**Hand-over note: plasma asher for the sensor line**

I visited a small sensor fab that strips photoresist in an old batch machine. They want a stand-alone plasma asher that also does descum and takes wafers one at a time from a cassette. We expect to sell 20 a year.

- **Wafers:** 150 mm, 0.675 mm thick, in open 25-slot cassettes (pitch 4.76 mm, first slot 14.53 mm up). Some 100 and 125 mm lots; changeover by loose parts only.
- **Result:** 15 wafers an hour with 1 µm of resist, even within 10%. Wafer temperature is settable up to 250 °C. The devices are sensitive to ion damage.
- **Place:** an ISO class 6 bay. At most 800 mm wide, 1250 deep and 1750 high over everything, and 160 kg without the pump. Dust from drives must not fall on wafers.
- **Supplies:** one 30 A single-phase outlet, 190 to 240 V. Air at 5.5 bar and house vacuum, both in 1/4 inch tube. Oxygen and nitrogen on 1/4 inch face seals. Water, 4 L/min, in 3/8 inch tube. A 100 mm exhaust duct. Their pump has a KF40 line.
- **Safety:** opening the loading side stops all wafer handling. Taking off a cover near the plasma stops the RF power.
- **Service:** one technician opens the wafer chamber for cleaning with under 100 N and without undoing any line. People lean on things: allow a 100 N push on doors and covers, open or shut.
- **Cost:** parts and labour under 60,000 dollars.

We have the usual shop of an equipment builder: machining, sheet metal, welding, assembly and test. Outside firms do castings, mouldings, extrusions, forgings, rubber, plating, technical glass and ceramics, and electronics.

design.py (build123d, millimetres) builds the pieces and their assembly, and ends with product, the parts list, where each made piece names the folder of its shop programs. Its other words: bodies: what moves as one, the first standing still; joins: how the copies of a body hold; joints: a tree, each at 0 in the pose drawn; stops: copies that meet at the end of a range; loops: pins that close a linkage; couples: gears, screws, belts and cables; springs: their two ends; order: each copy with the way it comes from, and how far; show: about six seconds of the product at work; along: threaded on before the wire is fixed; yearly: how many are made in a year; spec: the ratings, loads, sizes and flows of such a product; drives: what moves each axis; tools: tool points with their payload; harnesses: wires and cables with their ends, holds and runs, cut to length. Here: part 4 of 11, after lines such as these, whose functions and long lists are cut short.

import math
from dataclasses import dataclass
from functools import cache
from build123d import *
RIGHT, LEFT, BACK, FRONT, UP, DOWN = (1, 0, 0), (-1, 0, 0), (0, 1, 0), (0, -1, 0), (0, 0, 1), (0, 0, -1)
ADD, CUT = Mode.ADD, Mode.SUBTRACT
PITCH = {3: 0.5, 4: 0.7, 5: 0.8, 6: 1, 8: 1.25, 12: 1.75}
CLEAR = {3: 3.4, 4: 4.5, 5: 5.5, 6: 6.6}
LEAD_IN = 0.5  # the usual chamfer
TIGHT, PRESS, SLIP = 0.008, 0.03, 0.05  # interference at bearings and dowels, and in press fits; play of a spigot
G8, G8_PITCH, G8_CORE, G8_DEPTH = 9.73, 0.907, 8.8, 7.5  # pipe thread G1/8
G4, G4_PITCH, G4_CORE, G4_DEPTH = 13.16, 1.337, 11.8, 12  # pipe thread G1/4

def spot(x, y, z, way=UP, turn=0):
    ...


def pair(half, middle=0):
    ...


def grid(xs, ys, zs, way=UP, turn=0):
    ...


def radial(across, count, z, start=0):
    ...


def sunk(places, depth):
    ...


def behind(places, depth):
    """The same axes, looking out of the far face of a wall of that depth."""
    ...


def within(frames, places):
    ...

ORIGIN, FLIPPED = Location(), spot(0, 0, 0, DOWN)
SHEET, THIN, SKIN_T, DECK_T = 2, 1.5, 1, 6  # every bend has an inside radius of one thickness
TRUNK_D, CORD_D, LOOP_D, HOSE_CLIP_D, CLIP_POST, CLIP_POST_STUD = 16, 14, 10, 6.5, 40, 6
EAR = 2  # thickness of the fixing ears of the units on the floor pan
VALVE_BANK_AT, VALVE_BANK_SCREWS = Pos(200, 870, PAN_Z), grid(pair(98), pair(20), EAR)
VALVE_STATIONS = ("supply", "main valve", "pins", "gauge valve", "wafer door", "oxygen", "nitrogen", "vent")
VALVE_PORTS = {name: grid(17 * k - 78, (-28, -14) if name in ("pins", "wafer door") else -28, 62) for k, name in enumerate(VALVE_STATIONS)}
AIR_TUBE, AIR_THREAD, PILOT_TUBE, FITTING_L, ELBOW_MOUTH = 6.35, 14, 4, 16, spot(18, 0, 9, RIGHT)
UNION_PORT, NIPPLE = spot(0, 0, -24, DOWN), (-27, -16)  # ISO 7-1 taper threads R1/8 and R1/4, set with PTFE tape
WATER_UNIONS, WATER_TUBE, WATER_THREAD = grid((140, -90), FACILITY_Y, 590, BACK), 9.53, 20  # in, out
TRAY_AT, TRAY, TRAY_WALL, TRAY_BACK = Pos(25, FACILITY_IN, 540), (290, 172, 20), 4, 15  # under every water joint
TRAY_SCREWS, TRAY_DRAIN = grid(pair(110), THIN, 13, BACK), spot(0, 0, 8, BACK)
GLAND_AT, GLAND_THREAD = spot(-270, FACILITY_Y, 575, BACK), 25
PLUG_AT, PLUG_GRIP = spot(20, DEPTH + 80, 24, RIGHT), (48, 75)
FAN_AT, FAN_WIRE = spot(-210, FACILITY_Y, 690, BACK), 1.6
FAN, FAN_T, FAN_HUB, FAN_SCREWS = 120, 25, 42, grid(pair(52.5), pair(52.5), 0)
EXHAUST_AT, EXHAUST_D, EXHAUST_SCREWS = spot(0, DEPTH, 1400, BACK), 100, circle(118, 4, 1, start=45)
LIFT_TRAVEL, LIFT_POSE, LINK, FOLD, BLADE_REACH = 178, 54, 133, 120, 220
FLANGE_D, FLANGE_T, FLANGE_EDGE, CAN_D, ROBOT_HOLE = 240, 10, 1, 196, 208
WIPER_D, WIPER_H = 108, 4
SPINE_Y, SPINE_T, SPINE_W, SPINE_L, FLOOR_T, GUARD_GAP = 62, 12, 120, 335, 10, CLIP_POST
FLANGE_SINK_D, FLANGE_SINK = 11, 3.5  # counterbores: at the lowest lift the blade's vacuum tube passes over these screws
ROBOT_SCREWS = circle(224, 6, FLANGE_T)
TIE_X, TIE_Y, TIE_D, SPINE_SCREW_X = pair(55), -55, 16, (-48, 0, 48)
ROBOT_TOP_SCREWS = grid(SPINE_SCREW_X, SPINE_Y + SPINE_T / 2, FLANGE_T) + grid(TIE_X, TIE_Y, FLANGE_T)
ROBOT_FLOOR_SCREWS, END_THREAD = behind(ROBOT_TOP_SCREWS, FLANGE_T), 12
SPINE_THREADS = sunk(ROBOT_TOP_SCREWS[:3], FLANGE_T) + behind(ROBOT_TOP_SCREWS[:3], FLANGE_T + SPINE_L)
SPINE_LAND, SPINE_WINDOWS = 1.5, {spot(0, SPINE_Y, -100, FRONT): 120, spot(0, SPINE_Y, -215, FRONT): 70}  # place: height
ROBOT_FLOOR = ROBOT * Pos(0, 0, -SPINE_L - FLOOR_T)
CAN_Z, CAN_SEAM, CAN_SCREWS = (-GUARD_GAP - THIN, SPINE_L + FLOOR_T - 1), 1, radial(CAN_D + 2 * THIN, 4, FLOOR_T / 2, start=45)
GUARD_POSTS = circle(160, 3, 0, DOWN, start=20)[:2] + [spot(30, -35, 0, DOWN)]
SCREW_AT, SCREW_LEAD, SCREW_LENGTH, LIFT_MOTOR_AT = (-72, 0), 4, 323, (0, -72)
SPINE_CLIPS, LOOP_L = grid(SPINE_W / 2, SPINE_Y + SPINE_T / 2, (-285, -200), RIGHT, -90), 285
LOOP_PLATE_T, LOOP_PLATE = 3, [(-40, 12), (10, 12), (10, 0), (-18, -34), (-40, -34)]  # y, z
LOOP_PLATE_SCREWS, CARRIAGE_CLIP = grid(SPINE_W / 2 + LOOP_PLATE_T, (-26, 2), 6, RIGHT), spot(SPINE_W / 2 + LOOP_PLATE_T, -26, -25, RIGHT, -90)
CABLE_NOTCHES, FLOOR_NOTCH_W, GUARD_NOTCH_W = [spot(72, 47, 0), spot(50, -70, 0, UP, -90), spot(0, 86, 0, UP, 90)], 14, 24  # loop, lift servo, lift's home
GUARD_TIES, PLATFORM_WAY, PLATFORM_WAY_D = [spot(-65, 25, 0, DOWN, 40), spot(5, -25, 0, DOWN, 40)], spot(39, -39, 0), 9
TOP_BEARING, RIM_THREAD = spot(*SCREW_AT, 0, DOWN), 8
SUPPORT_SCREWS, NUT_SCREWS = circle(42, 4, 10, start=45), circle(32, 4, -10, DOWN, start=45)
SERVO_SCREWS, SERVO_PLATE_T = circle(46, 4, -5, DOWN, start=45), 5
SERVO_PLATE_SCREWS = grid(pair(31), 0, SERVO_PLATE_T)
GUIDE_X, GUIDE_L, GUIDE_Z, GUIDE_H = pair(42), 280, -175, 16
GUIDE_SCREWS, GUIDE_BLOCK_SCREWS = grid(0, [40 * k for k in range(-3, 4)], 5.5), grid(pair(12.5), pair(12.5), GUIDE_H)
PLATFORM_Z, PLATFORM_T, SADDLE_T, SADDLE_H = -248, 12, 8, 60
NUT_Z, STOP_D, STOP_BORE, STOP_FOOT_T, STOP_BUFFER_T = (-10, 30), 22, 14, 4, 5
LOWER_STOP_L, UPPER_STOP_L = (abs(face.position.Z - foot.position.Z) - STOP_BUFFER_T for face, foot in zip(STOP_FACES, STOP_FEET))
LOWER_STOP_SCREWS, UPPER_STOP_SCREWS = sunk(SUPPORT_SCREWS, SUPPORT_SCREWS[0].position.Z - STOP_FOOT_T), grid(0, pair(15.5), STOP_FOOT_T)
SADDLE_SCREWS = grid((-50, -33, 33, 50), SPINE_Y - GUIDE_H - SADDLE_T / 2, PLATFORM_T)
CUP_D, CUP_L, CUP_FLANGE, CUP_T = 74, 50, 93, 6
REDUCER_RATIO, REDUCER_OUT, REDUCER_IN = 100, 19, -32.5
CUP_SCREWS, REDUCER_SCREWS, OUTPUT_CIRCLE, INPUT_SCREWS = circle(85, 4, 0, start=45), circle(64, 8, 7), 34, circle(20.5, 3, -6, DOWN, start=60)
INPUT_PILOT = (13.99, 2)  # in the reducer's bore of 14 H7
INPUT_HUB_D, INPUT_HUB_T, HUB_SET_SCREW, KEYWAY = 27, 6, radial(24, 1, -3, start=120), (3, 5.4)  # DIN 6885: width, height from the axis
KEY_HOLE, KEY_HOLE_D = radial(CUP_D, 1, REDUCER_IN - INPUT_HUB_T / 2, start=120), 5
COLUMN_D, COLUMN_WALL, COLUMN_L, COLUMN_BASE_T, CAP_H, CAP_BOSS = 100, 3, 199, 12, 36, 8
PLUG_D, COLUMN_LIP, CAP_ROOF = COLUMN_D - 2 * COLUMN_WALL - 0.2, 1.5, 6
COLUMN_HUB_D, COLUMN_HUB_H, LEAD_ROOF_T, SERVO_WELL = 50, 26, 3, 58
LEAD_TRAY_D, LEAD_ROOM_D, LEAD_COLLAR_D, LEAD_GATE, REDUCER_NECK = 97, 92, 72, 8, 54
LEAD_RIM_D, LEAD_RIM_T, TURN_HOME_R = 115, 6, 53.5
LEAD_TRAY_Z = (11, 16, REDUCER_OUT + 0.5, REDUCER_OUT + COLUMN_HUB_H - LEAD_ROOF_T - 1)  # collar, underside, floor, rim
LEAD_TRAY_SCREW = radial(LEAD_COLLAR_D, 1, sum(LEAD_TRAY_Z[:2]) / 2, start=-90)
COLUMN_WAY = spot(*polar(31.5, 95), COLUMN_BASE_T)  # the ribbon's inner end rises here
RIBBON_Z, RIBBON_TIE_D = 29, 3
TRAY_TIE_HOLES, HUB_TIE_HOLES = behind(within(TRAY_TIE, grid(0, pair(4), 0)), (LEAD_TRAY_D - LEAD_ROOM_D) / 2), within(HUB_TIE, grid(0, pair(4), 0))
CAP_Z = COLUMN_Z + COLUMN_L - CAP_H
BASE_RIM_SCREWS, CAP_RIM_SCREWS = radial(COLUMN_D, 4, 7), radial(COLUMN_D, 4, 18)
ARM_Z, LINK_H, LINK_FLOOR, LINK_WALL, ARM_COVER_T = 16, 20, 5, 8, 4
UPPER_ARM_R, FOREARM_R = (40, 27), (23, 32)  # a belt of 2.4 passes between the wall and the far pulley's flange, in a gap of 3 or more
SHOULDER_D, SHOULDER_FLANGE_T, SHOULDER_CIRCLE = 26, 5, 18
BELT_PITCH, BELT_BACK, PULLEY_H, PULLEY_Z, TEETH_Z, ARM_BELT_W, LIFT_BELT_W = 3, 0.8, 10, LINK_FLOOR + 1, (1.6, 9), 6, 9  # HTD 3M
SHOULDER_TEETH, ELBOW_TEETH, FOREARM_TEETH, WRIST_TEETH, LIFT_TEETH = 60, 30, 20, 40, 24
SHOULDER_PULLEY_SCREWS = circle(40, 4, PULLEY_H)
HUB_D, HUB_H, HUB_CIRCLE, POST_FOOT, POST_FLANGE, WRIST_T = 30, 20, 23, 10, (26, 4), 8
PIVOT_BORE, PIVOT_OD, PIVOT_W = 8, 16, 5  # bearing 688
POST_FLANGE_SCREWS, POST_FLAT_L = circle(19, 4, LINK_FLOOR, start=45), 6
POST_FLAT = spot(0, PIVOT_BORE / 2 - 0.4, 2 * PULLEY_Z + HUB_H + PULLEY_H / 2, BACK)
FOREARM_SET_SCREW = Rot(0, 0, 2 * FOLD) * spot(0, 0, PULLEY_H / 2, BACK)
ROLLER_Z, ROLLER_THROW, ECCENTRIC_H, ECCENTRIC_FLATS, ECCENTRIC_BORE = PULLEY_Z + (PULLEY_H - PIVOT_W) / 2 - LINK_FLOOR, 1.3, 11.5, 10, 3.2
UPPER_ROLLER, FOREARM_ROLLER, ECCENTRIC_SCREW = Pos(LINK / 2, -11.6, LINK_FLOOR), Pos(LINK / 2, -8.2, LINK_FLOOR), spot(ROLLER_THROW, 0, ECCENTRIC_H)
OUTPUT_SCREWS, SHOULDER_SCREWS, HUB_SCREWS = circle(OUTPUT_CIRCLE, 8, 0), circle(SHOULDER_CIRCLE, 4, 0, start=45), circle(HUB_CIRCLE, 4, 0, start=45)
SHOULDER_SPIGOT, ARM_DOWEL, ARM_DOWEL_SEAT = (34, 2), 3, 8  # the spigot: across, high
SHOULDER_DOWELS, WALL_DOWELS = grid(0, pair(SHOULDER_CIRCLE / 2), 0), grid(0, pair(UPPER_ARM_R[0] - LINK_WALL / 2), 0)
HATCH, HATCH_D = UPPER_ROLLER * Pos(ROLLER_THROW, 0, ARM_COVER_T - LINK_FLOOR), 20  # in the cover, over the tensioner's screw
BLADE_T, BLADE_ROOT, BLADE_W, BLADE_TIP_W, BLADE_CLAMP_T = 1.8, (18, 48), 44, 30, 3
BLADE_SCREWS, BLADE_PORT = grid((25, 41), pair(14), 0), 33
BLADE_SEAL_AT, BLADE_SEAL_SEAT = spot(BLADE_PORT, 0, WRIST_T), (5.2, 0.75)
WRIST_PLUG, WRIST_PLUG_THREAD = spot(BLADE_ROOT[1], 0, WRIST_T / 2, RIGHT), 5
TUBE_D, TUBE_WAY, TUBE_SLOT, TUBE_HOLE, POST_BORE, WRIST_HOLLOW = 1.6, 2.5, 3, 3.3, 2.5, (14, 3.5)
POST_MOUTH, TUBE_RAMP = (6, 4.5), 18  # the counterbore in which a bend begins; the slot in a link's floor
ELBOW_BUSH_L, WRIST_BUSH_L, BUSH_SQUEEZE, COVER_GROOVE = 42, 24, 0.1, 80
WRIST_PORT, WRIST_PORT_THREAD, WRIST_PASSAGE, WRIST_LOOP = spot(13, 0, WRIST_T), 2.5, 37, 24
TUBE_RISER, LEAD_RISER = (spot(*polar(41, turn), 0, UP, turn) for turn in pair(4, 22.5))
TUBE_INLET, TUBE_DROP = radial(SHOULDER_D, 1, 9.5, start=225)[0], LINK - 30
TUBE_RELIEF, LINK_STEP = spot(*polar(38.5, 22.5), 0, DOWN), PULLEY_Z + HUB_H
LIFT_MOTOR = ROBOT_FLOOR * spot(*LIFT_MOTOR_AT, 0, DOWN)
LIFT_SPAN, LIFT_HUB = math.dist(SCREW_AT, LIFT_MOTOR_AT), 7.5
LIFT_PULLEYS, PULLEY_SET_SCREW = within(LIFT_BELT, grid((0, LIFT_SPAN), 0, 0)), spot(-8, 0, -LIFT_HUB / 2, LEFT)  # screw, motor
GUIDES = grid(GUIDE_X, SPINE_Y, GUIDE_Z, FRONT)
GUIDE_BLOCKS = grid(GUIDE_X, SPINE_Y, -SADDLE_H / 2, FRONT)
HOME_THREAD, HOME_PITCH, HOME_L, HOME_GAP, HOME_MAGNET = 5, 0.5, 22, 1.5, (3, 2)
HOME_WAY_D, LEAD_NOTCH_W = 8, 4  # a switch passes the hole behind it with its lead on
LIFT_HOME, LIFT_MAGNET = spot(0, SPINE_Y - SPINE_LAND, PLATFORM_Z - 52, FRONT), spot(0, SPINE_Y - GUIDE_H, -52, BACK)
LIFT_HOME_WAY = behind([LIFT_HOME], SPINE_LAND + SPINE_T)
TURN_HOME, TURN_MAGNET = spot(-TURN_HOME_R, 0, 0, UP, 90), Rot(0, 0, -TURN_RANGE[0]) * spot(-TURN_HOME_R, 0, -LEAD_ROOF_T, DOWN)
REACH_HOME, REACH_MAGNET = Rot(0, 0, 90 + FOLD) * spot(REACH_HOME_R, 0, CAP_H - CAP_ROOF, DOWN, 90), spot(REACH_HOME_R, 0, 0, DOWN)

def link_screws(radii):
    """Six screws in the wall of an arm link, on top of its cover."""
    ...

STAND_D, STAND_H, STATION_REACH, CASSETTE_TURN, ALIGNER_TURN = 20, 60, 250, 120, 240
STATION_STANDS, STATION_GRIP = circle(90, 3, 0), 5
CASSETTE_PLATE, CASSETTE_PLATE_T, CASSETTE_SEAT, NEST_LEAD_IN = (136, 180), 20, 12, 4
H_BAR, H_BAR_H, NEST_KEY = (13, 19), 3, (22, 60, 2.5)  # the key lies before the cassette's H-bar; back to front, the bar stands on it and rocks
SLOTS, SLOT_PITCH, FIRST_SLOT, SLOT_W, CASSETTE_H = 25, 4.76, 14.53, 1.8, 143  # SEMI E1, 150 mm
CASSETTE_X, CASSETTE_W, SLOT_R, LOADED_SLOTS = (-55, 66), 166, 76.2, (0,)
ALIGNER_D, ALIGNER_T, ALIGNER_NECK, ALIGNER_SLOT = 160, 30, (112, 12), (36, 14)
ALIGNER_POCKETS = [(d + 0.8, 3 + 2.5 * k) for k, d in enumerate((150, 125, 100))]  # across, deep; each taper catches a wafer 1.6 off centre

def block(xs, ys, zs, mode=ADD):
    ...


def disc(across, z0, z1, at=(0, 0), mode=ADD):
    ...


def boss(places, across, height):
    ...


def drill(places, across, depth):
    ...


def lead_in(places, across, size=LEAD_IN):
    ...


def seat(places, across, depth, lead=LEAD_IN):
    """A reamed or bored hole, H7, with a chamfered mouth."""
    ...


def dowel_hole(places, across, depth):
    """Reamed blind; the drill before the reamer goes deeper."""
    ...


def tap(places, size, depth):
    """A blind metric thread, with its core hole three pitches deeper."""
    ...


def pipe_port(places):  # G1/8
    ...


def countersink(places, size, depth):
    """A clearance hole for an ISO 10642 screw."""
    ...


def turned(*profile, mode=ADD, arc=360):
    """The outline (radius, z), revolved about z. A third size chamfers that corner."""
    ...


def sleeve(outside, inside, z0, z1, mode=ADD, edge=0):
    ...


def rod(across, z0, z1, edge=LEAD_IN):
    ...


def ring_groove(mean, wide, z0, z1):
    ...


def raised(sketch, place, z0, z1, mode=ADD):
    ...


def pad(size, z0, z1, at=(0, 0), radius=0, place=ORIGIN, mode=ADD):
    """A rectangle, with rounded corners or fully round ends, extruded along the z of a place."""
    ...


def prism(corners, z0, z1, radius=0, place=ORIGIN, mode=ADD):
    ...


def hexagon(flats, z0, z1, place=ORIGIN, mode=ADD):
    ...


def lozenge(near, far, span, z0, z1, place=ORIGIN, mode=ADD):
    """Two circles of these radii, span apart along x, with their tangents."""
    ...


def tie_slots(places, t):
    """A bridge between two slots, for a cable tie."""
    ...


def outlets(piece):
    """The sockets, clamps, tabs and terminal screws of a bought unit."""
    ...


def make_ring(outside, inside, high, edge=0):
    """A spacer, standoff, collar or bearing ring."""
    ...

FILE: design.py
def make_valve_bank():
    with BuildPart() as bank:
        pad((180, 60), 0, 24)
        pad((208, 60), 0, EAR)
        for name, ports in VALVE_PORTS.items():
            x, tube = ports[0].position.X, AIR_TUBE if name in VALVE_STATIONS[:2] else PILOT_TUBE
            pad((15, 78), 24, 54, (x, 0), 2)
            boss(sunk(ports, 8), tube + 5, 8)
            drill(ports, tube, 12)
            if name != "supply":
                pad((13, 26), 54, 64, (x, 24), 2)  # solenoid
                disc(4, 54, 56, (x, 3))  # manual override
        disc(30, 24, 62, (72, 0))  # regulator for the wafer door
        disc(24, 62, 80, (72, 0))
        outlets("Valve bank")
        drill(VALVE_BANK_SCREWS, CLEAR[4], EAR)
    return bank.part


def make_air_regulator():
    """Its nipple is screwed into the inlet connector. Its bowl hangs toward +y."""
    upright = spot(0, 0, -47, FRONT)
    with BuildPart() as regulator:
        pad((40, 40), -18, 18, radius=5, place=upright)
        for across, z, high in ((30, 18, 14), (26, 32, 24), (32, -70, 52), (10, -82, 12)):  # bonnet, knob, bowl, drain
            boss(sunk([upright], -z), across, high)
        boss([spot(20, 0, -47, RIGHT)], 27, 10)  # gauge
        hexagon(12, -85, -67)
        disc(G8, *NIPPLE)
        disc(4, -85, NIPPLE[1], mode=CUT)
        disc(AIR_TUBE, -85, -71, mode=CUT)
    return regulator.part


def make_speed_controller():
    """A needle in a swivel elbow throttles the air that leaves a cylinder."""
    with BuildPart() as controller:
        turned((0, -3.5), (2.5, -3.5), (2.5, 0), (4.5, 0), (4.5, 14), (1.5, 14), (1.5, 20), (3.5, 20), (3.5, 24, 0.5), (0, 24))
        hexagon(7, 14, 17)
        boss(sunk([ELBOW_MOUTH], ELBOW_MOUTH.position.X), 8.4, ELBOW_MOUTH.position.X)
        drill([ELBOW_MOUTH], PILOT_TUBE, 12)
        drill([ELBOW_MOUTH], 1.6, ELBOW_MOUTH.position.X)
        disc(2, -3.5, 11, mode=CUT)
    return controller.part


def make_tube_fitting():
    with BuildPart() as fitting:
        disc(5, -3.5, 0)
        hexagon(8, 0, 6)
        disc(7.8, 6, FITTING_L)
        disc(2.5, -3.5, FITTING_L, mode=CUT)
        disc(PILOT_TUBE, 3, FITTING_L, mode=CUT)
    return fitting.part


@cache
def make_bulkhead_union(thread, tube, port=None):
    """Its inner end has a second tube socket, or a taper pipe thread."""
    with BuildPart() as union:
        hexagon(thread + 3, 0, 6)
        disc(thread, -24, 0)
        disc(thread - 2, 6, 12)
        disc(tube - 2, -24, 12, mode=CUT)
        drill([spot(0, 0, 12)], tube, 15)
        drill([UNION_PORT], *((port, 10) if port else (tube, 15)))
    return union.part


def make_flow_switch():
    """Its nipple is screwed into the outlet connector."""
    with BuildPart() as switch:
        pad((28, 28), -90, NIPPLE[0], radius=3)
        boss([spot(0, -14, -60, FRONT)], 16, 20)
        disc(G4, *NIPPLE)
        disc(7.5, -90, NIPPLE[1], mode=CUT)
        disc(WATER_TUBE, -90, -75, mode=CUT)
        outlets("Flow switch")
    return switch.part


def make_drip_tray():
    """Its back lies on the facility plate at y = 0, and drains through it."""
    wide, long, high = TRAY
    with BuildPart() as tray:
        pad((wide, long), 0, high, (0, -long / 2), 12)
        pad((wide - 2 * TRAY_WALL, long - TRAY_WALL - TRAY_BACK), TRAY_WALL, high, (0, (TRAY_WALL - TRAY_BACK - long) / 2), 9, mode=CUT)
        pipe_port([TRAY_DRAIN])
        drill([TRAY_DRAIN], 7, TRAY_BACK)
        tap(sunk(TRAY_SCREWS, THIN), 4, 9.5)
    return tray.part


def make_cable_gland():
    with BuildPart() as gland:
        disc(GLAND_THREAD, -10, 0)
        hexagon(29, 0, 6)
        turned((0, 6), (14, 6), (14, 22), (10, 28), (0, 28))
        disc(15, -10, 28, mode=CUT)
    return gland.part


def make_mains_plug():  # NEMA L6-30P
    radius, length = PLUG_GRIP[0] / 2, PLUG_GRIP[1]
    with BuildPart() as plug:
        sleeve(24, 20.6, length, length + 19)
        for turn in (0, 120, 240):  # leaves three curved blades
            pad((14, 11), length, length + 19, (7, 0), place=Rot(0, 0, turn), mode=CUT)
        turned((0, 15), (CORD_D / 2, 15), (CORD_D / 2, 0), (13, 0, 1), (15, 18), (radius, 30), (radius, length, 2), (0, length))
    return plug.part


def make_fan_frame(piece, size, thick, hub, screws):
    with BuildPart() as frame:
        pad((size, size), -THIN - thick, -THIN, radius=size / 20)
        disc(size - 4.4, -THIN - thick, -THIN, mode=CUT)
        for strut in ((size - 2, 5), (5, size - 2)):
            pad(strut, -THIN - 3, -THIN)
        disc(hub, -THIN - 3, -THIN)
        disc(8, 5 - THIN - thick, -THIN)
        drill(sunk(screws, THIN), 4.3, thick)
        outlets(piece)
    return frame.part


def make_fan_guard():
    """Wire rings on two crossed wires that end in eyes."""
    with BuildPart() as guard:
        boss(FAN_SCREWS, 8, FAN_WIRE)
        for turn in (45, 135):
            pad((2 * FAN_SCREWS[0].position.length, FAN_WIRE), 0, FAN_WIRE, place=Rot(0, 0, turn))
        with Locations((0, 0, 1.25 * FAN_WIRE)):
            for radius in range(10, 60, 8):
                Torus(radius, FAN_WIRE / 2)
        drill(sunk(FAN_SCREWS, -FAN_WIRE), CLEAR[4], FAN_WIRE)
    return guard.part


def make_fan_rotor(size, thick, hub):
    with BuildPart() as rotor:
        disc(hub, 1 - THIN - thick, -THIN - 3.5)
        for place in radial(hub - 4, 7, -THIN - (thick + 3) / 2):
            pad((1.5, 2 * thick - 22), 0, (size - hub) / 2 - 3, place=place * Rot(0, 0, 35))
        disc(8.1, 4.9 - THIN - thick, -THIN, mode=CUT)
    return rotor.part


def make_exhaust_collar():
    with BuildPart() as collar:
        sleeve(EXHAUST_D + 32, EXHAUST_D - 2, 0, 1)
        sleeve(EXHAUST_D, EXHAUST_D - 2, 0, 45)
        drill(EXHAUST_SCREWS, CLEAR[4], 1)
    return collar.part


# ---------------------------------------------------------------- Robot: lift

def make_robot_flange():
    way = COLUMN_D / 2 + 1.5
    with BuildPart() as plate:
        turned((way, 0), (FLANGE_D / 2, 0), (FLANGE_D / 2, FLANGE_T, FLANGE_EDGE), (way, FLANGE_T))
        seat([spot(0, 0, FLANGE_T)], WIPER_D, WIPER_H)
        drill(ROBOT_SCREWS + ROBOT_TOP_SCREWS, CLEAR[6], FLANGE_T)
        drill(ROBOT_SCREWS, FLANGE_SINK_D, FLANGE_SINK)
        seat([TOP_BEARING], 22.02, 8)  # G7 for bearing 608, the screw's floating end: it slides here, with 1 to spare
        drill([TOP_BEARING], 16, 8.5)
        drill(sunk(within(TOP_BEARING, UPPER_STOP_SCREWS), STOP_FOOT_T), 4, FLANGE_T)  # M4
    return plate.part


def make_column_wiper():
    """Its lip keeps the dust of the lift's drive out of the wafer bay."""
    lip, rim = COLUMN_D / 2 + 0.1, WIPER_D / 2 + 0.1
    with BuildPart() as wiper:
        turned((lip + 1, 0), (rim, 0), (rim, WIPER_H), (lip + 2, WIPER_H), (lip + 0.6, WIPER_H + 1), (lip, WIPER_H + 1), (lip + 1, WIPER_H - 1))
    return wiper.part


def make_robot_spine():
    land = SPINE_Y - SPINE_LAND
    with BuildPart() as spine:
        block(pair(SPINE_W / 2), (SPINE_Y, SPINE_Y + SPINE_T), (-SPINE_L, 0))
        block((GUIDE_X[0] + 7.5, GUIDE_X[1] - 8.5), (land, SPINE_Y), (-SPINE_L, 0))  # the left rail lies against this edge; the right one is set from it
        tap(SPINE_THREADS, 6, END_THREAD)
        tap(SPINE_CLIPS, 4, RIM_THREAD)
        drill(sunk(within(GUIDES, GUIDE_SCREWS), 5.5), 3, SPINE_T)  # M3
        drill([LIFT_HOME], HOME_THREAD, SPINE_LAND + SPINE_T)
        drill(LIFT_HOME_WAY, HOME_WAY_D, 5)
        for place, high in SPINE_WINDOWS.items():
            pad((44, high), -SPINE_T, SPINE_LAND, radius=12, place=place, mode=CUT)
    return spine.part


def pillar(across, z0, z1, thread):
    """A rod with M6 in each end."""
    with BuildPart() as post:
        rod(across, z0, z1)
        tap([spot(0, 0, z1), spot(0, 0, z0, DOWN)], 6, thread)
    return post.part


def make_tie_rod():
    return pillar(TIE_D, 0, SPINE_L, END_THREAD)


def cable_notches(wide, t):
    """Open to the rim, so that the harness is laid in with its plugs on."""
    for notch in CABLE_NOTCHES:
        pad((40 + wide, wide), 0, t, (20, 0), wide / 2, notch, CUT)


def make_robot_floor():
    with BuildPart() as plate:
        disc(CAN_D - 0.3, 0, FLOOR_T)
        drill(ROBOT_FLOOR_SCREWS, CLEAR[6], FLOOR_T)
        seat([spot(*SCREW_AT, FLOOR_T)], 34, FLOOR_T)  # pilot of the fixed support FK10
        drill(within(Pos(*SCREW_AT), SUPPORT_SCREWS) + GUARD_POSTS, 4, FLOOR_T)  # M4
        pad((48, 60), 0, FLOOR_T, (LIFT_MOTOR_AT[0], LIFT_MOTOR_AT[1] - 6), 5, mode=CUT)
        drill(behind(within(ROBOT_FLOOR.inverse() * LIFT_MOTOR, SERVO_PLATE_SCREWS), SERVO_PLATE_T + FLOOR_T), 4, FLOOR_T)  # M4
        cable_notches(FLOOR_NOTCH_W, FLOOR_T)
        disc(SERVO_WELL, 0, FLOOR_T, mode=CUT)  # the turn servo dips in here at the foot of the lift
        tap(sunk(CAN_SCREWS, THIN), 4, RIM_THREAD)
    return plate.part


def make_robot_can():
    """One of two halves. Each comes off sideways, through an access panel, for greasing and for the belt."""
    with BuildPart() as can:
        sleeve(CAN_D + 2 * THIN, CAN_D, *CAN_Z)
        block((-CAN_D, CAN_SEAM / 2), pair(CAN_D), CAN_Z, CUT)
        drill(sunk(CAN_SCREWS, -1), CLEAR[4], THIN + 2)
    return can.part


def make_belt_guard():
    with BuildPart() as guard:
        disc(CAN_D - 2, 0, THIN)
        drill(GUARD_POSTS, CLEAR[4], THIN)
        cable_notches(GUARD_NOTCH_W, THIN)
        tie_slots(GUARD_TIES, THIN)
    return guard.part


def make_guard_post():
    with BuildPart() as post:
        hexagon(7, 0, GUARD_GAP)
        disc(4, -CLIP_POST_STUD, 0)
        disc(4, GUARD_GAP - 9, GUARD_GAP, mode=CUT)
    return post.part


def make_servo_plate():
    """It slides in its slots to tighten the lift's belt."""
    with BuildPart() as plate:
        prism([(-39, -21), (39, -21), (39, 12), (22, 21), (-22, 21), (-39, 12)], 0, SERVO_PLATE_T, 3)
        seat([FLIPPED], 30, SERVO_PLATE_T)
        drill(sunk(SERVO_SCREWS, 5), 4, SERVO_PLATE_T)  # M4
        for place in SERVO_PLATE_SCREWS:
            pad((8, CLEAR[4]), -SERVO_PLATE_T, 0, radius=CLEAR[4] / 2, place=place, mode=CUT)
    return plate.part


@cache
def make_servo_case(piece, length):
    with BuildPart() as case:
        pad((40, 40), -length, 0, radius=3)
        for place in SERVO_SCREWS:
            pad((9, 9), 0, length, place=place, mode=CUT)
        disc(29.98, 0, 2.5)
        drill(SERVO_SCREWS, 4.5, 5)
        disc(8.1, -30, 2.5, mode=CUT)
        outlets(piece)
    return case.part


@cache
def make_servo_shaft():
    with BuildPart() as shaft:
        disc(8 - TIGHT, -30, 25)  # h6
        block((0, 5.2), pair(KEYWAY[0] / 2 - TIGHT), (9, 23))  # key
    return shaft.part


def keyed_bore(z0, z1):
    disc(8, z0, z1, mode=CUT)
    block((0, KEYWAY[1]), pair(KEYWAY[0] / 2), (z0, z1), CUT)


def make_ball_screw():
    with BuildPart() as screw:
        turned((0, -51), (4, -51), (4, -36), (5, -36), (5, 0), (6, 0), (6, SCREW_LENGTH), (4, SCREW_LENGTH), (4, SCREW_LENGTH + 7), (0, SCREW_LENGTH + 7))
        block((0, 4.7), pair(1.5), (-50, -38))  # key
    return screw.part


def grease_nipple(place, across):
    boss([place], across, 0.4 * across)
    boss([place], 0.6 * across, across)
    with Locations(place * Pos(0, 0, across)):
        Sphere(0.45 * across)


def make_ball_nut():
    with BuildPart() as nut:
        disc(40, NUT_Z[0], 0)
        block(pair(15), pair(20), (NUT_Z[0], 0), Mode.INTERSECT)
        disc(23.98, 0, NUT_Z[1])
        disc(12.1, *NUT_Z, mode=CUT)
        drill(NUT_SCREWS, 4.5, 10)
        for z in (-10, 29.5):
            ring_groove(17, 2, z, z + 0.5)  # edge of the wiper
        grease_nipple(spot(0, -19.5, -5, FRONT), 6)
    return nut.part


def make_support_housing():
    with BuildPart() as housing:
        disc(52, 0, 10)
        block(pair(21), pair(21), (0, 10), Mode.INTERSECT)
        disc(33.98, -17, 0)
        disc(15.1, -17, 10, mode=CUT)
        drill(SUPPORT_SCREWS, 4.5, 10)
    return housing.part


def make_support_rings():
    with BuildPart() as rings:
        turned((5, -24), (8, -24), (8, -17.1), (7.5, -17.1), (7.5, 10.1), (8, 10.1), (8, 12), (5, 12))  # with collars and lock nut
    return rings.part


def end_stop(length, foot, recess, screws):
    """A sleeve round the ball screw. The recess in its foot clears the bearing."""
    (across, deep), bore = recess, STOP_BORE / 2
    with BuildPart() as post:
        turned((across / 2, 0), (foot / 2, 0, LEAD_IN), (foot / 2, STOP_FOOT_T, LEAD_IN), (STOP_D / 2, STOP_FOOT_T), (STOP_D / 2, length, 0.3), (bore, length),
               (bore, deep), (across / 2, deep))
        drill(screws, CLEAR[4], STOP_FOOT_T)
    return post.part


def make_lower_stop():
    return end_stop(LOWER_STOP_L, 50, (18, 3), LOWER_STOP_SCREWS)


def make_upper_stop():
    return end_stop(UPPER_STOP_L, 40, (23, 1), UPPER_STOP_SCREWS)


def guide_section(play, length, mode):
    half = [(7.5 + play, 0), (7.5 + play, 5.5 + play), (6.3 + play, 6.5), (6.3 + play, 7.5), (7.5 + play, 8.5 - play), (7.5 + play, 10 + play)]
    prism(half + [(-x, z) for x, z in half[::-1]], *pair(length / 2), place=Plane.XZ.location, mode=mode)


def make_guide_rail():
    with BuildPart() as rail:
        guide_section(0, GUIDE_L, ADD)
        drill(GUIDE_SCREWS, 3.5, 5.5)
        drill(sunk(GUIDE_SCREWS, -4.5), 6, 4.5)
    return rail.part

def make_guide_block():
    with BuildPart() as runner:
        pad((32, 43.4), 4, GUIDE_H)
        pad((31.4, 56), 4.3, GUIDE_H - 0.3)  # end caps, in which the balls return
        pad((30, 58.8), 4.6, GUIDE_H - 0.6)  # wipers
        guide_section(0.03, 60, CUT)
        grease_nipple(spot(0, -29.4, 13, FRONT), 4)
        drill(GUIDE_BLOCK_SCREWS, 3, 4.5)
    return runner.part


def magnet_seat(place):
    drill([place], HOME_MAGNET[0] + 0.1, HOME_MAGNET[1])


def make_home_switch():
    """Its sensing face lies on z = 0."""
    with BuildPart() as switch:
        rod(HOME_THREAD, -HOME_L, 0, 0.3)
    return switch.part


def make_lift_saddle():
    rear = SPINE_Y - GUIDE_H
    with BuildPart() as saddle:
        block(pair(SPINE_W / 2), (rear - SADDLE_T, rear), (-SADDLE_H, 0))
        drill(sunk(within(GUIDE_BLOCKS, GUIDE_BLOCK_SCREWS), -SADDLE_T), CLEAR[3], SADDLE_T)
        tap(sunk(SADDLE_SCREWS, PLATFORM_T), 4, 9)
        magnet_seat(LIFT_MAGNET)
    return saddle.part


def make_lift_platform():
    rear = SPINE_Y - GUIDE_H
    with BuildPart() as platform:
        prism([(-89, -22), (-30, -50), (60, -50), (60, rear), (-60, rear), (-89, 22)], 0, PLATFORM_T, 3)
        seat([spot(0, 0, PLATFORM_T)], CUP_D, PLATFORM_T)
        seat([spot(*SCREW_AT, 0, DOWN)], 24, PLATFORM_T)
        drill(sunk([TURN_HOME], -PLATFORM_T), HOME_WAY_D, PLATFORM_T)  # for the switch's lead
        disc(TIE_D + 2, 0, PLATFORM_T, (TIE_X[1], TIE_Y), CUT)  # clears the tie rod
        drill(sunk(within(Pos(*SCREW_AT), NUT_SCREWS), 10) + sunk(CUP_SCREWS, -PLATFORM_T), 4, PLATFORM_T)  # M4
        drill(SADDLE_SCREWS, CLEAR[4], PLATFORM_T)
        tap(sunk(LOOP_PLATE_SCREWS, LOOP_PLATE_T), 4, RIM_THREAD)
        drill(sunk([PLATFORM_WAY], -PLATFORM_T), PLATFORM_WAY_D, PLATFORM_T)  # the flat cable's cores rise here
    return platform.part


def make_loop_bracket():
    """It holds the loop's moving end under the platform, so that the loop clears the flange at the top of the lift."""
    with BuildPart() as bracket:
        prism(LOOP_PLATE, SPINE_W / 2, SPINE_W / 2 + LOOP_PLATE_T, 3, Plane.YZ.location)
        drill(LOOP_PLATE_SCREWS, CLEAR[4], LOOP_PLATE_T)
        drill([CARRIAGE_CLIP], 4, LOOP_PLATE_T)  # M4
    return bracket.part


# ---------------------------------------------------------------- Robot: column and arm

def make_motor_cup():
    """It carries a reducer on z = 0 and its servo underneath, each in an H7 bore."""
    body, rim = (CUP_D - SLIP) / 2, CUP_FLANGE / 2
    with BuildPart() as cup:
        turned((15, -CUP_L, LEAD_IN), (body, -CUP_L, 1), (body, -CUP_T), (rim, -CUP_T, 0.3), (rim, 0, 0.3), (27, 0, LEAD_IN), (27, CUP_T - CUP_L),
               (15, CUP_T - CUP_L))
        drill(CUP_SCREWS, CLEAR[4], CUP_T)
        drill([TUBE_RISER], TUBE_HOLE, CUP_T)
        pad((16 + LEAD_NOTCH_W, LEAD_NOTCH_W), -CUP_T, 0, (8, 0), LEAD_NOTCH_W / 2, LEAD_RISER, CUT)  # the home switch's lead is laid in from the rim
        tap(sunk(REDUCER_SCREWS, 7), 3, 8)
        drill(KEY_HOLE, KEY_HOLE_D, 13)  # the key reaches the hub's set screw here
        drill(within(Pos(0, 0, -CUP_L), sunk(SERVO_SCREWS, 5)), 4, CUP_T)  # M4
    return cup.part


def make_reducer_housing():
    with BuildPart() as housing:
        turned((9.1, -26), (26.99, -26), (26.99, 0), (37, 0), (37, 7), (27, 7), (27, REDUCER_OUT - 1), (22.6, REDUCER_OUT - 1), (22.6, 2), (9.1, 2))
        drill(REDUCER_SCREWS, 3.5, 7)
    return housing.part


def make_reducer_output():
    with BuildPart() as output:
        sleeve(45, 18.2, 2.1, REDUCER_OUT)
        drill(sunk(OUTPUT_SCREWS, -REDUCER_OUT), 3, 6)
    return output.part


def make_reducer_input():
    with BuildPart() as shaft:
        turned((7, REDUCER_IN), (13.5, REDUCER_IN), (13.5, -26.4), (9, -26.4), (9, REDUCER_OUT + 1), (7, REDUCER_OUT + 1))
        drill(within(Pos(0, 0, REDUCER_IN), sunk(INPUT_SCREWS, 6)), 3, 4.5)
    return shaft.part


def make_input_hub():
    rim, pilot, top = INPUT_HUB_D / 2, INPUT_PILOT[0] / 2, INPUT_PILOT[1]
    with BuildPart() as hub:
        turned((0, -INPUT_HUB_T), (rim, -INPUT_HUB_T, 0.3), (rim, 0, 0.3), (pilot, 0), (pilot, top, 0.3), (0, top))
        keyed_bore(-INPUT_HUB_T, top)
        lead_in([spot(0, 0, -INPUT_HUB_T, DOWN)], 8)
        drill(INPUT_SCREWS, CLEAR[3], INPUT_HUB_T)
        drill(sunk(HUB_SET_SCREW, -2), 3, 12)  # M3
    return hub.part


def make_column_base():
    """Its hub winds the flat cable, and its brim roofs the lead tray."""
    screws = sunk(OUTPUT_SCREWS, -COLUMN_BASE_T)
    with BuildPart() as base:
        turned((10, -COLUMN_HUB_H, LEAD_IN), (COLUMN_HUB_D / 2, -COLUMN_HUB_H, LEAD_IN), (COLUMN_HUB_D / 2, -LEAD_ROOF_T),
               (LEAD_RIM_D / 2, -LEAD_ROOF_T, LEAD_IN), (LEAD_RIM_D / 2, 0, LEAD_IN), (COLUMN_D / 2, 0),
               (COLUMN_D / 2, COLUMN_LIP), (PLUG_D / 2, COLUMN_LIP), (PLUG_D / 2, COLUMN_BASE_T, 1), (10, COLUMN_BASE_T, LEAD_IN))
        drill(screws, CLEAR[3], COLUMN_BASE_T + COLUMN_HUB_H)
        drill(screws, 6, COLUMN_BASE_T + COLUMN_HUB_H - SHOULDER_FLANGE_T)
        drill([COLUMN_WAY], 11, COLUMN_BASE_T + LEAD_ROOF_T)
        lead_in([COLUMN_WAY], 11, 1.5)
        tap(sunk(BASE_RIM_SCREWS, COLUMN_WALL), 3, RIM_THREAD)
        magnet_seat(TURN_MAGNET)
        drill(HUB_TIE_HOLES, RIBBON_TIE_D, COLUMN_HUB_D / 2)
    return base.part


def make_lead_tray():
    """It sits on the turn reducer's neck, over its screw heads, and carries the home switch in its rim."""
    (collar, under, floor, rim), neck, bore = LEAD_TRAY_Z, (REDUCER_NECK + SLIP) / 2, COLUMN_HUB_D / 2 + 0.5
    with BuildPart() as tray:
        turned((neck, collar, LEAD_IN), (LEAD_COLLAR_D / 2, collar, LEAD_IN), (LEAD_COLLAR_D / 2, under), (LEAD_TRAY_D / 2, under, LEAD_IN),
               (LEAD_TRAY_D / 2, rim - LEAD_RIM_T), (LEAD_RIM_D / 2, rim - LEAD_RIM_T, LEAD_IN), (LEAD_RIM_D / 2, rim, LEAD_IN),
               (LEAD_ROOM_D / 2, rim, LEAD_IN), (LEAD_ROOM_D / 2, floor), (bore, floor), (bore, REDUCER_OUT - 1), (neck, REDUCER_OUT - 1))
        block(pair(LEAD_GATE / 2, PLATFORM_WAY.position.X), (-LEAD_TRAY_D, 0), (floor, rim), CUT)  # the ribbon comes in here
        drill(sunk([TURN_HOME], -rim), HOME_THREAD, LEAD_RIM_T)
        drill(sunk(LEAD_TRAY_SCREW, -1), 3, 12)  # M3
        drill(TRAY_TIE_HOLES, RIBBON_TIE_D, LEAD_TRAY_D - LEAD_ROOM_D)
    return tray.part


def make_column():
    with BuildPart() as tube:
        sleeve(COLUMN_D, COLUMN_D - 2 * COLUMN_WALL, COLUMN_LIP, COLUMN_L - COLUMN_LIP, edge=LEAD_IN)
        countersink(BASE_RIM_SCREWS + within(Pos(0, 0, COLUMN_L - CAP_H), CAP_RIM_SCREWS), 3, COLUMN_WALL + 1)
    return tube.part


def make_column_cap():
    bore, top, lip, roof = SHOULDER_D / 2 + 0.5, CAP_H + CAP_BOSS, CAP_H - COLUMN_LIP, CAP_H - CAP_ROOF
    with BuildPart() as cap:
        turned((38, 0, LEAD_IN), (PLUG_D / 2, 0, 1), (PLUG_D / 2, lip), (COLUMN_D / 2, lip), (COLUMN_D / 2, CAP_H, LEAD_IN), (25, CAP_H), (25, top, LEAD_IN),
               (bore, top, LEAD_IN), (bore, roof, LEAD_IN), (38, roof))
        tap(behind(CUP_SCREWS, 0), 4, 9)
        drill([TUBE_RELIEF], 12, roof)
        drill([REACH_HOME], HOME_THREAD, CAP_ROOF)
        drill(sunk(CAP_RIM_SCREWS, COLUMN_WALL), 3, 10)  # M3
        tap(within(Pos(0, 0, top - PULLEY_H), SHOULDER_PULLEY_SCREWS), 3, 8)
    return cap.part


def make_shoulder_shaft():
    top, neck = ARM_Z + LINK_H - CAP_Z - REDUCER_OUT, (SHOULDER_D - SLIP) / 2
    with BuildPart() as shaft:
        turned((10, 0, LEAD_IN), (22.5, 0, LEAD_IN), (22.5, SHOULDER_FLANGE_T, LEAD_IN), (neck, SHOULDER_FLANGE_T, 0.8), (neck, top, LEAD_IN),
               (4, top, LEAD_IN), (4, 2), (10, 2))
        drill(sunk(OUTPUT_SCREWS, -SHOULDER_FLANGE_T), CLEAR[3], SHOULDER_FLANGE_T)
        tap(sunk(SHOULDER_SCREWS, -top), 3, 8)
        dowel_hole(sunk(SHOULDER_DOWELS, -top), ARM_DOWEL, ARM_DOWEL_SEAT)
        drill([TUBE_INLET], TUBE_HOLE, SHOULDER_D / 2)
        block((0, SHOULDER_D), pair(TUBE_SLOT / 2), (top - TUBE_SLOT, top), CUT)  # the vacuum tube leaves here
    return shaft.part


def link(radii, hole, roller):
    lozenge(*radii, LINK, 0, LINK_H)
    lozenge(*[r - LINK_WALL for r in radii], LINK, LINK_FLOOR, LINK_H, mode=CUT)
    disc(hole, 0, LINK_FLOOR, mode=CUT)
    seat([spot(LINK, 0, LINK_FLOOR)], POST_FOOT, LINK_FLOOR, 0.3)
    pad((TUBE_RAMP, TUBE_SLOT), 0, LINK_FLOOR, (TUBE_DROP, 0), TUBE_SLOT / 2, mode=CUT)  # the vacuum tube slants down through this
    drill(sunk([roller * ECCENTRIC_SCREW], ECCENTRIC_H), 3, LINK_FLOOR)  # M3
    tap(sunk(link_screws(radii), ARM_COVER_T), 3, 8)


def make_upper_arm():
    with BuildPart() as arm:
        link(UPPER_ARM_R, 54, UPPER_ROLLER)
        countersink(within(Pos(LINK, 0), POST_FLANGE_SCREWS), 3, LINK_FLOOR)
        magnet_seat(REACH_MAGNET)
        dowel_hole(sunk(WALL_DOWELS, -LINK_H), ARM_DOWEL, ARM_DOWEL_SEAT)
    return arm.part


def make_forearm():
    with BuildPart() as arm:
        link(FOREARM_R, 13, FOREARM_ROLLER)
        # The vacuum tube runs under the floor into the wrist's post.
        pad((LINK - TUBE_DROP + TUBE_SLOT, TUBE_SLOT), 0, TUBE_WAY, ((LINK + TUBE_DROP) / 2, 0), TUBE_SLOT / 2, mode=CUT)
        countersink(sunk(HUB_SCREWS, -LINK_FLOOR), 3, LINK_FLOOR)
    return arm.part


def link_cover(radii):
    lozenge(*radii, LINK, 0, ARM_COVER_T)
    disc(31, 0, ARM_COVER_T, (LINK, 0), CUT)
    countersink(sunk(link_screws(radii), LINK_H), 3, ARM_COVER_T)


def make_upper_arm_cover():
    """The top of the arm's box. It is spigoted on the shoulder shaft, dowelled to shaft and arm, and goes on over a slack belt.
    The tensioner then goes in through the hatch, and is set there with a box spanner and a key."""
    across, high = SHOULDER_SPIGOT
    with BuildPart() as cover:
        link_cover(UPPER_ARM_R)
        disc(across, -high, 0)
        seat([spot(0, 0, -high, DOWN)], SHOULDER_D, high, 0.3)
        block((0, across), pair(TUBE_SLOT), (-high, 0), CUT)  # the vacuum tube passes here
        countersink(sunk(SHOULDER_SCREWS, -ARM_COVER_T), 3, ARM_COVER_T)
        drill(sunk(SHOULDER_DOWELS + WALL_DOWELS, -ARM_COVER_T), ARM_DOWEL + 0.02, ARM_COVER_T)  # reamed, a sliding fit
        drill([HATCH], HATCH_D, ARM_COVER_T)
    return cover.part


def make_hatch_plug():
    shank = (HATCH_D + 0.3) / 2
    with BuildPart() as plug:
        turned((0, 0), (shank - 2, 0), (shank - 2, -ARM_COVER_T), (shank, -ARM_COVER_T, LEAD_IN), (shank, 0), (shank + 1.5, 0), (shank + 0.5, 1), (0, 1))
    return plug.part


def make_forearm_cover():
    with BuildPart() as cover:
        link_cover(FOREARM_R)
        pad((COVER_GROOVE + TUBE_HOLE, TUBE_HOLE), 0, TUBE_WAY, (COVER_GROOVE / 2, 0), TUBE_HOLE / 2, mode=CUT)  # for the vacuum tube and its bushes
    return cover.part


def pivot_post(length, *foot):
    """A journal of that length on the outline of its foot. It is hollow and slotted for the blade's vacuum tube."""
    low, top, journal = foot[0][1], PULLEY_Z + length - 0.2, (PIVOT_BORE + TIGHT) / 2
    turned((POST_BORE / 2, low), *foot, (journal, PULLEY_Z), (journal, top, 0.3), (POST_BORE / 2, top))
    tap([spot(0, 0, top)], 5, 12)
    block(pair(POST_FLANGE[0]), pair(TUBE_SLOT / 2), (low, low + TUBE_WAY), CUT)
    drill([spot(0, 0, low, DOWN)], *POST_MOUTH)


def make_elbow_post():
    """Its flange is screwed under the upper arm, and takes the forearm's weight and the torque of its belt."""
    (across, thick), pilot = POST_FLANGE, (POST_FOOT - SLIP) / 2
    with BuildPart() as post:
        pivot_post(LINK_STEP + PULLEY_H, (across / 2, -thick, 0.3), (across / 2, 0, 0.3), (pilot, 0), (pilot, PULLEY_Z, 0.2))
        drill(sunk(POST_FLANGE_SCREWS, LINK_FLOOR), 3, thick)  # M3
        pad((PIVOT_BORE, POST_FLAT_L), 0, 1, place=POST_FLAT, mode=CUT)  # for the pulley's set screw
    return post.part


def make_wrist_post():
    """Its foot is pressed into the forearm's floor down to the collar."""
    foot, collar = (POST_FOOT + PRESS) / 2, PULLEY_Z - 0.3
    with BuildPart() as post:
        pivot_post(HUB_H, (foot, 0, 0.3), (foot, LINK_FLOOR), (6.5, LINK_FLOOR), (6.5, collar), (5, collar), (5, PULLEY_Z))
    return post.part


def make_roller_eccentric():
    """Turned about its screw, it moves the roller against the belt's back; the screw then clamps it to the floor."""
    journal, shoulder = (PIVOT_BORE + TIGHT) / 2, ROLLER_Z + PIVOT_W
    with BuildPart() as eccentric:
        hexagon(ECCENTRIC_FLATS, shoulder + 0.5, ECCENTRIC_H)
        turned((0, 0), (journal, 0, 0.3), (journal, shoulder), (4.9, shoulder), (4.9, ECCENTRIC_H), (0, ECCENTRIC_H))
        drill([ECCENTRIC_SCREW], ECCENTRIC_BORE, ECCENTRIC_H)
    return eccentric.part


def make_bearing_spacer():
    with BuildPart() as spacer:
        sleeve(10.5, PIVOT_BORE + 0.2, 0, HUB_H - 2 * PIVOT_W)
    return spacer.part


def pitch_radius(teeth):
    return teeth * BELT_PITCH / (2 * math.pi)


def tip_radius(teeth):
    return pitch_radius(teeth) - 0.38


def toothed(teeth, z0, z1):
    with BuildSketch() as rim:
        Circle(tip_radius(teeth))
        with PolarLocations(tip_radius(teeth) - 0.28, teeth):
            Circle(1, mode=CUT)
        fillet(rim.vertices(), 0.25)
    raised(rim.sketch, ORIGIN, z0, z1)


def pulley(teeth):
    """It has one flange; that of its partner guides the belt's other edge."""
    rod(2 * tip_radius(teeth) + 4, 0, TEETH_Z[0], 0.3)
    toothed(teeth, *TEETH_Z)
    disc(2 * tip_radius(teeth) - 5.5, TEETH_Z[1], PULLEY_H)


def make_shoulder_pulley():
    with BuildPart() as wheel:
        pulley(SHOULDER_TEETH)
        disc(SHOULDER_D + 2, 0, PULLEY_H, mode=CUT)
        countersink(SHOULDER_PULLEY_SCREWS, 3, PULLEY_H)
    return wheel.part


def hub_pulley(teeth):
    """Pulley and hub in one. It runs on two bearings, and carries the next link on its head."""
    low, high = (PULLEY_H - z for z in TEETH_Z[::-1])
    bore, neck, rim = (PIVOT_OD - TIGHT) / 2, tip_radius(teeth) - 2.75, tip_radius(teeth) + 2
    with BuildPart() as wheel:
        toothed(teeth, low, high)
        disc(PIVOT_OD, low, high, mode=CUT)
        turned((bore, 0, 0.3), (neck, 0), (neck, high), (rim, high, 0.3), (rim, PULLEY_H, 0.3), (HUB_D / 2, PULLEY_H), (HUB_D / 2, HUB_H, 0.3),
               (bore, HUB_H, 0.3), (bore, HUB_H - PIVOT_W), (7, HUB_H - PIVOT_W), (7, PIVOT_W), (bore, PIVOT_W))
        tap(sunk(HUB_SCREWS, -HUB_H), 3, 6)
    return wheel.part


def make_elbow_pulley():
    return hub_pulley(ELBOW_TEETH)


def make_wrist_pulley():
    return hub_pulley(WRIST_TEETH)


def make_forearm_pulley():
    """It is pushed on to the elbow post and held by a set screw on the flat, so that it comes off for a new belt."""
    with BuildPart() as wheel:
        pulley(FOREARM_TEETH)
        disc(10.5, -PULLEY_Z, 0)
        seat([spot(0, 0, -PULLEY_Z, DOWN)], PIVOT_BORE, PULLEY_Z + PULLEY_H, 0.2)
        drill(sunk([FOREARM_SET_SCREW], -tip_radius(FOREARM_TEETH)), 3, tip_radius(FOREARM_TEETH))  # M3
    return wheel.part


def make_lift_pulley():
    with BuildPart() as wheel:
        toothed(LIFT_TEETH, 0, 12.7)
        boss(grid(0, 0, (0, 11.5)), 2 * tip_radius(LIFT_TEETH) + 4, 1.2)
        disc(16, -LIFT_HUB, 0)
        keyed_bore(-LIFT_HUB, 12.7)
        drill([PULLEY_SET_SCREW], 3, 5)
    return wheel.part


def belt_line(wheels, outside):
    """The loop anticlockwise round these wheels (centre, pitch radius), this far outside the pitch line. A roller on the back has a negative radius."""
    wheels = [(centre, radius + outside) for centre, radius in wheels]
    spans = list(zip(wheels, wheels[1:] + wheels[:1]))
    normals = [(b - a).normalized().rotate(Axis.Z, -math.degrees(math.acos((ra - rb) / (b - a).length))) for (a, ra), (b, rb) in spans]
    with BuildLine() as loop:
        for k, ((a, ra), (b, rb)) in enumerate(spans):
            TangentArc(a + normals[k - 1] * ra, a + normals[k] * ra, tangent=normals[k - 1].rotate(Axis.Z, 90))
            Line(a + normals[k] * ra, b + normals[k] * rb)
    return loop.wire()


def make_belt(near_teeth, far_teeth, span, wide, *rollers):
    wheels = [(Vector(), pitch_radius(near_teeth)), *[(Vector(roller.position.X, roller.position.Y), -PIVOT_OD / 2 - BELT_BACK) for roller in rollers],
              (Vector(span, 0), pitch_radius(far_teeth))]
    line, back = belt_line(wheels, 0), belt_line(wheels, BELT_BACK)
    count, tooth = round(line.length / BELT_PITCH), ((0.2, 0.36), (0.35, 1.5), (0.65, 1.5), (0.8, 0.36))  # share of the pitch, depth
    start = line.param_at_point((-pitch_radius(near_teeth), 0)) * count - 0.5
    flanks = [((start + k + along) / count % 1, deep) for k in range(count) for along, deep in tooth]
    with BuildPart() as belt:
        with BuildSketch():
            make_face(back.edges())
        extrude(amount=wide / 2, both=True)
        prism([line @ at + (line % at).rotate(Axis.Z, 90) * deep for at, deep in flanks], *pair(wide / 2), mode=CUT)
    return belt.part


def make_wrist():
    with BuildPart() as wrist:
        disc(BLADE_W, 0, WRIST_T)
        block((0, BLADE_ROOT[1]), pair(BLADE_W / 2), (0, WRIST_T))
        fillet(wrist.edges().filter_by(Axis.Z).group_by(Axis.X)[-1], 3)
        drill([FLIPPED], *WRIST_HOLLOW)
        countersink(sunk(HUB_SCREWS, -WRIST_T), 3, WRIST_T)
        drill(sunk(BLADE_SCREWS, -WRIST_T), 3, WRIST_T)  # M3
        disc(TUBE_HOLE, 0, WRIST_T, mode=CUT)  # the vacuum tube comes up here, and loops over to its fitting
        tap([WRIST_PORT], 3, WRIST_PORT_THREAD + 1)
        drill([WRIST_PLUG], 4 - PITCH[4], WRIST_PASSAGE)  # the passage from that fitting to the blade
        drill([WRIST_PLUG], 4, WRIST_PLUG_THREAD)  # M4
        drill([BLADE_SEAL_AT], 2, WRIST_T / 2)
        drill([BLADE_SEAL_AT], *BLADE_SEAL_SEAT)
    return wrist.part


def make_tube_bush():
    with BuildPart() as bush:
        sleeve(TUBE_HOLE + BUSH_SQUEEZE, TUBE_D, -LINK_FLOOR, 0)
    return bush.part


def make_pivot_bush(length):
    """It lines a post and its screw from end to end; the vacuum tube twists in it."""
    return make_ring(POST_BORE + BUSH_SQUEEZE, TUBE_D + 0.2, length)


def make_wrist_fitting():
    with BuildPart() as fitting:
        disc(3, -WRIST_PORT_THREAD, 0)
        hexagon(5, 0, 2.5)
        disc(4, 2.5, 3.5)
        hexagon(5, 3.5, 7)
        disc(1, -WRIST_PORT_THREAD, 2, mode=CUT)
        disc(TUBE_D, 2, 7, mode=CUT)
    return fitting.part


def blade_channel(wide, z0, z1, mode):
    pad((BLADE_REACH - BLADE_PORT + wide, wide), z0, z1, ((BLADE_REACH + BLADE_PORT) / 2, 0), wide / 2, mode=mode)


def make_blade():
    half = [(BLADE_ROOT[0], BLADE_W / 2), (70, BLADE_W / 2), (120, BLADE_TIP_W / 2), (BLADE_REACH, BLADE_TIP_W / 2)]
    with BuildPart() as blade:
        prism(half + [(x, -y) for x, y in half[::-1]], 0, BLADE_T)
        fillet(blade.edges().filter_by(Axis.Z).group_by(Axis.X)[0], 3)
        disc(BLADE_TIP_W, 0, BLADE_T, (BLADE_REACH, 0))
        blade_channel(8, 0, 0.4, CUT)  # seat of the strip that closes the vacuum channel
        blade_channel(3, 0, 0.9, CUT)
        disc(18, BLADE_T - 0.3, BLADE_T, (BLADE_REACH, 0), CUT)
        disc(2, 0, BLADE_T, (BLADE_REACH, 0), CUT)
        drill(sunk(BLADE_SCREWS, -BLADE_T), CLEAR[3], BLADE_T)
    return blade.part


def make_blade_strip():
    with BuildPart() as strip:
        blade_channel(7.8, 0, 0.4, ADD)
        disc(2, 0, 0.4, (BLADE_PORT, 0), CUT)
    return strip.part


def make_blade_clamp():
    with BuildPart() as clamp:
        pad((BLADE_ROOT[1] - BLADE_ROOT[0], BLADE_W), 0, BLADE_CLAMP_T, (sum(BLADE_ROOT) / 2, 0), 3)
        countersink(sunk(BLADE_SCREWS, -BLADE_CLAMP_T), 3, BLADE_CLAMP_T)
    return clamp.part


# ---------------------------------------------------------------- Stations

def make_stand():
    return pillar(STAND_D, -STAND_H, 0, 14)


def stand_holes(stands, thick):
    drill(sunk(stands, -thick), CLEAR[6], thick)
    drill(sunk(stands, -thick), 11, thick - STATION_GRIP)


def make_cassette_plate():
    middle = (sum(CASSETTE_X) / 2, 0)
    with BuildPart() as plate:
        pad(CASSETTE_PLATE, 0, CASSETTE_PLATE_T, middle, 15)
        pad((CASSETTE_X[1] - CASSETTE_X[0] + 0.6, CASSETTE_W + 0.6), CASSETTE_SEAT, CASSETTE_PLATE_T, middle, 8, mode=CUT)  # nest
        chamfer(plate.faces().sort_by(Axis.Z)[-1].inner_wires()[0].edges(), NEST_LEAD_IN)
        pad(NEST_KEY[:2], CASSETTE_SEAT, CASSETTE_SEAT + NEST_KEY[2], (H_BAR[0] - 1 - NEST_KEY[0] / 2, 0), 4)
        stand_holes(STATION_STANDS, CASSETTE_SEAT)
    return plate.part


def make_aligner():
    """A wafer slides down the taper of its pocket, which centres it, and cools on the block."""
    steps, top, (neck, shoulder) = [], ALIGNER_T, ALIGNER_NECK
    for across, deep in ALIGNER_POCKETS:
        floor = ALIGNER_T - deep
        steps += [(across / 2 + (top - floor - 0.5) * 0.6, top), (across / 2, floor + 0.5), (across / 2, floor)]
        top = floor
    with BuildPart() as aligner:
        turned((0, 0), (neck / 2, 0, 1), (neck / 2, shoulder, 1), (ALIGNER_D / 2, shoulder, 1), (ALIGNER_D / 2, ALIGNER_T, 1), *steps, (0, top))
        pad((ALIGNER_D, ALIGNER_SLOT[0]), ALIGNER_T - ALIGNER_SLOT[1], ALIGNER_T, (ALIGNER_SLOT[0] / 2 - ALIGNER_D / 2, 0), ALIGNER_SLOT[0] / 2, mode=CUT)
        stand_holes(STATION_STANDS, ALIGNER_T)
    return aligner.part


def slot_floor(slot):
    return FIRST_SLOT + slot * SLOT_PITCH - SLOT_W / 2
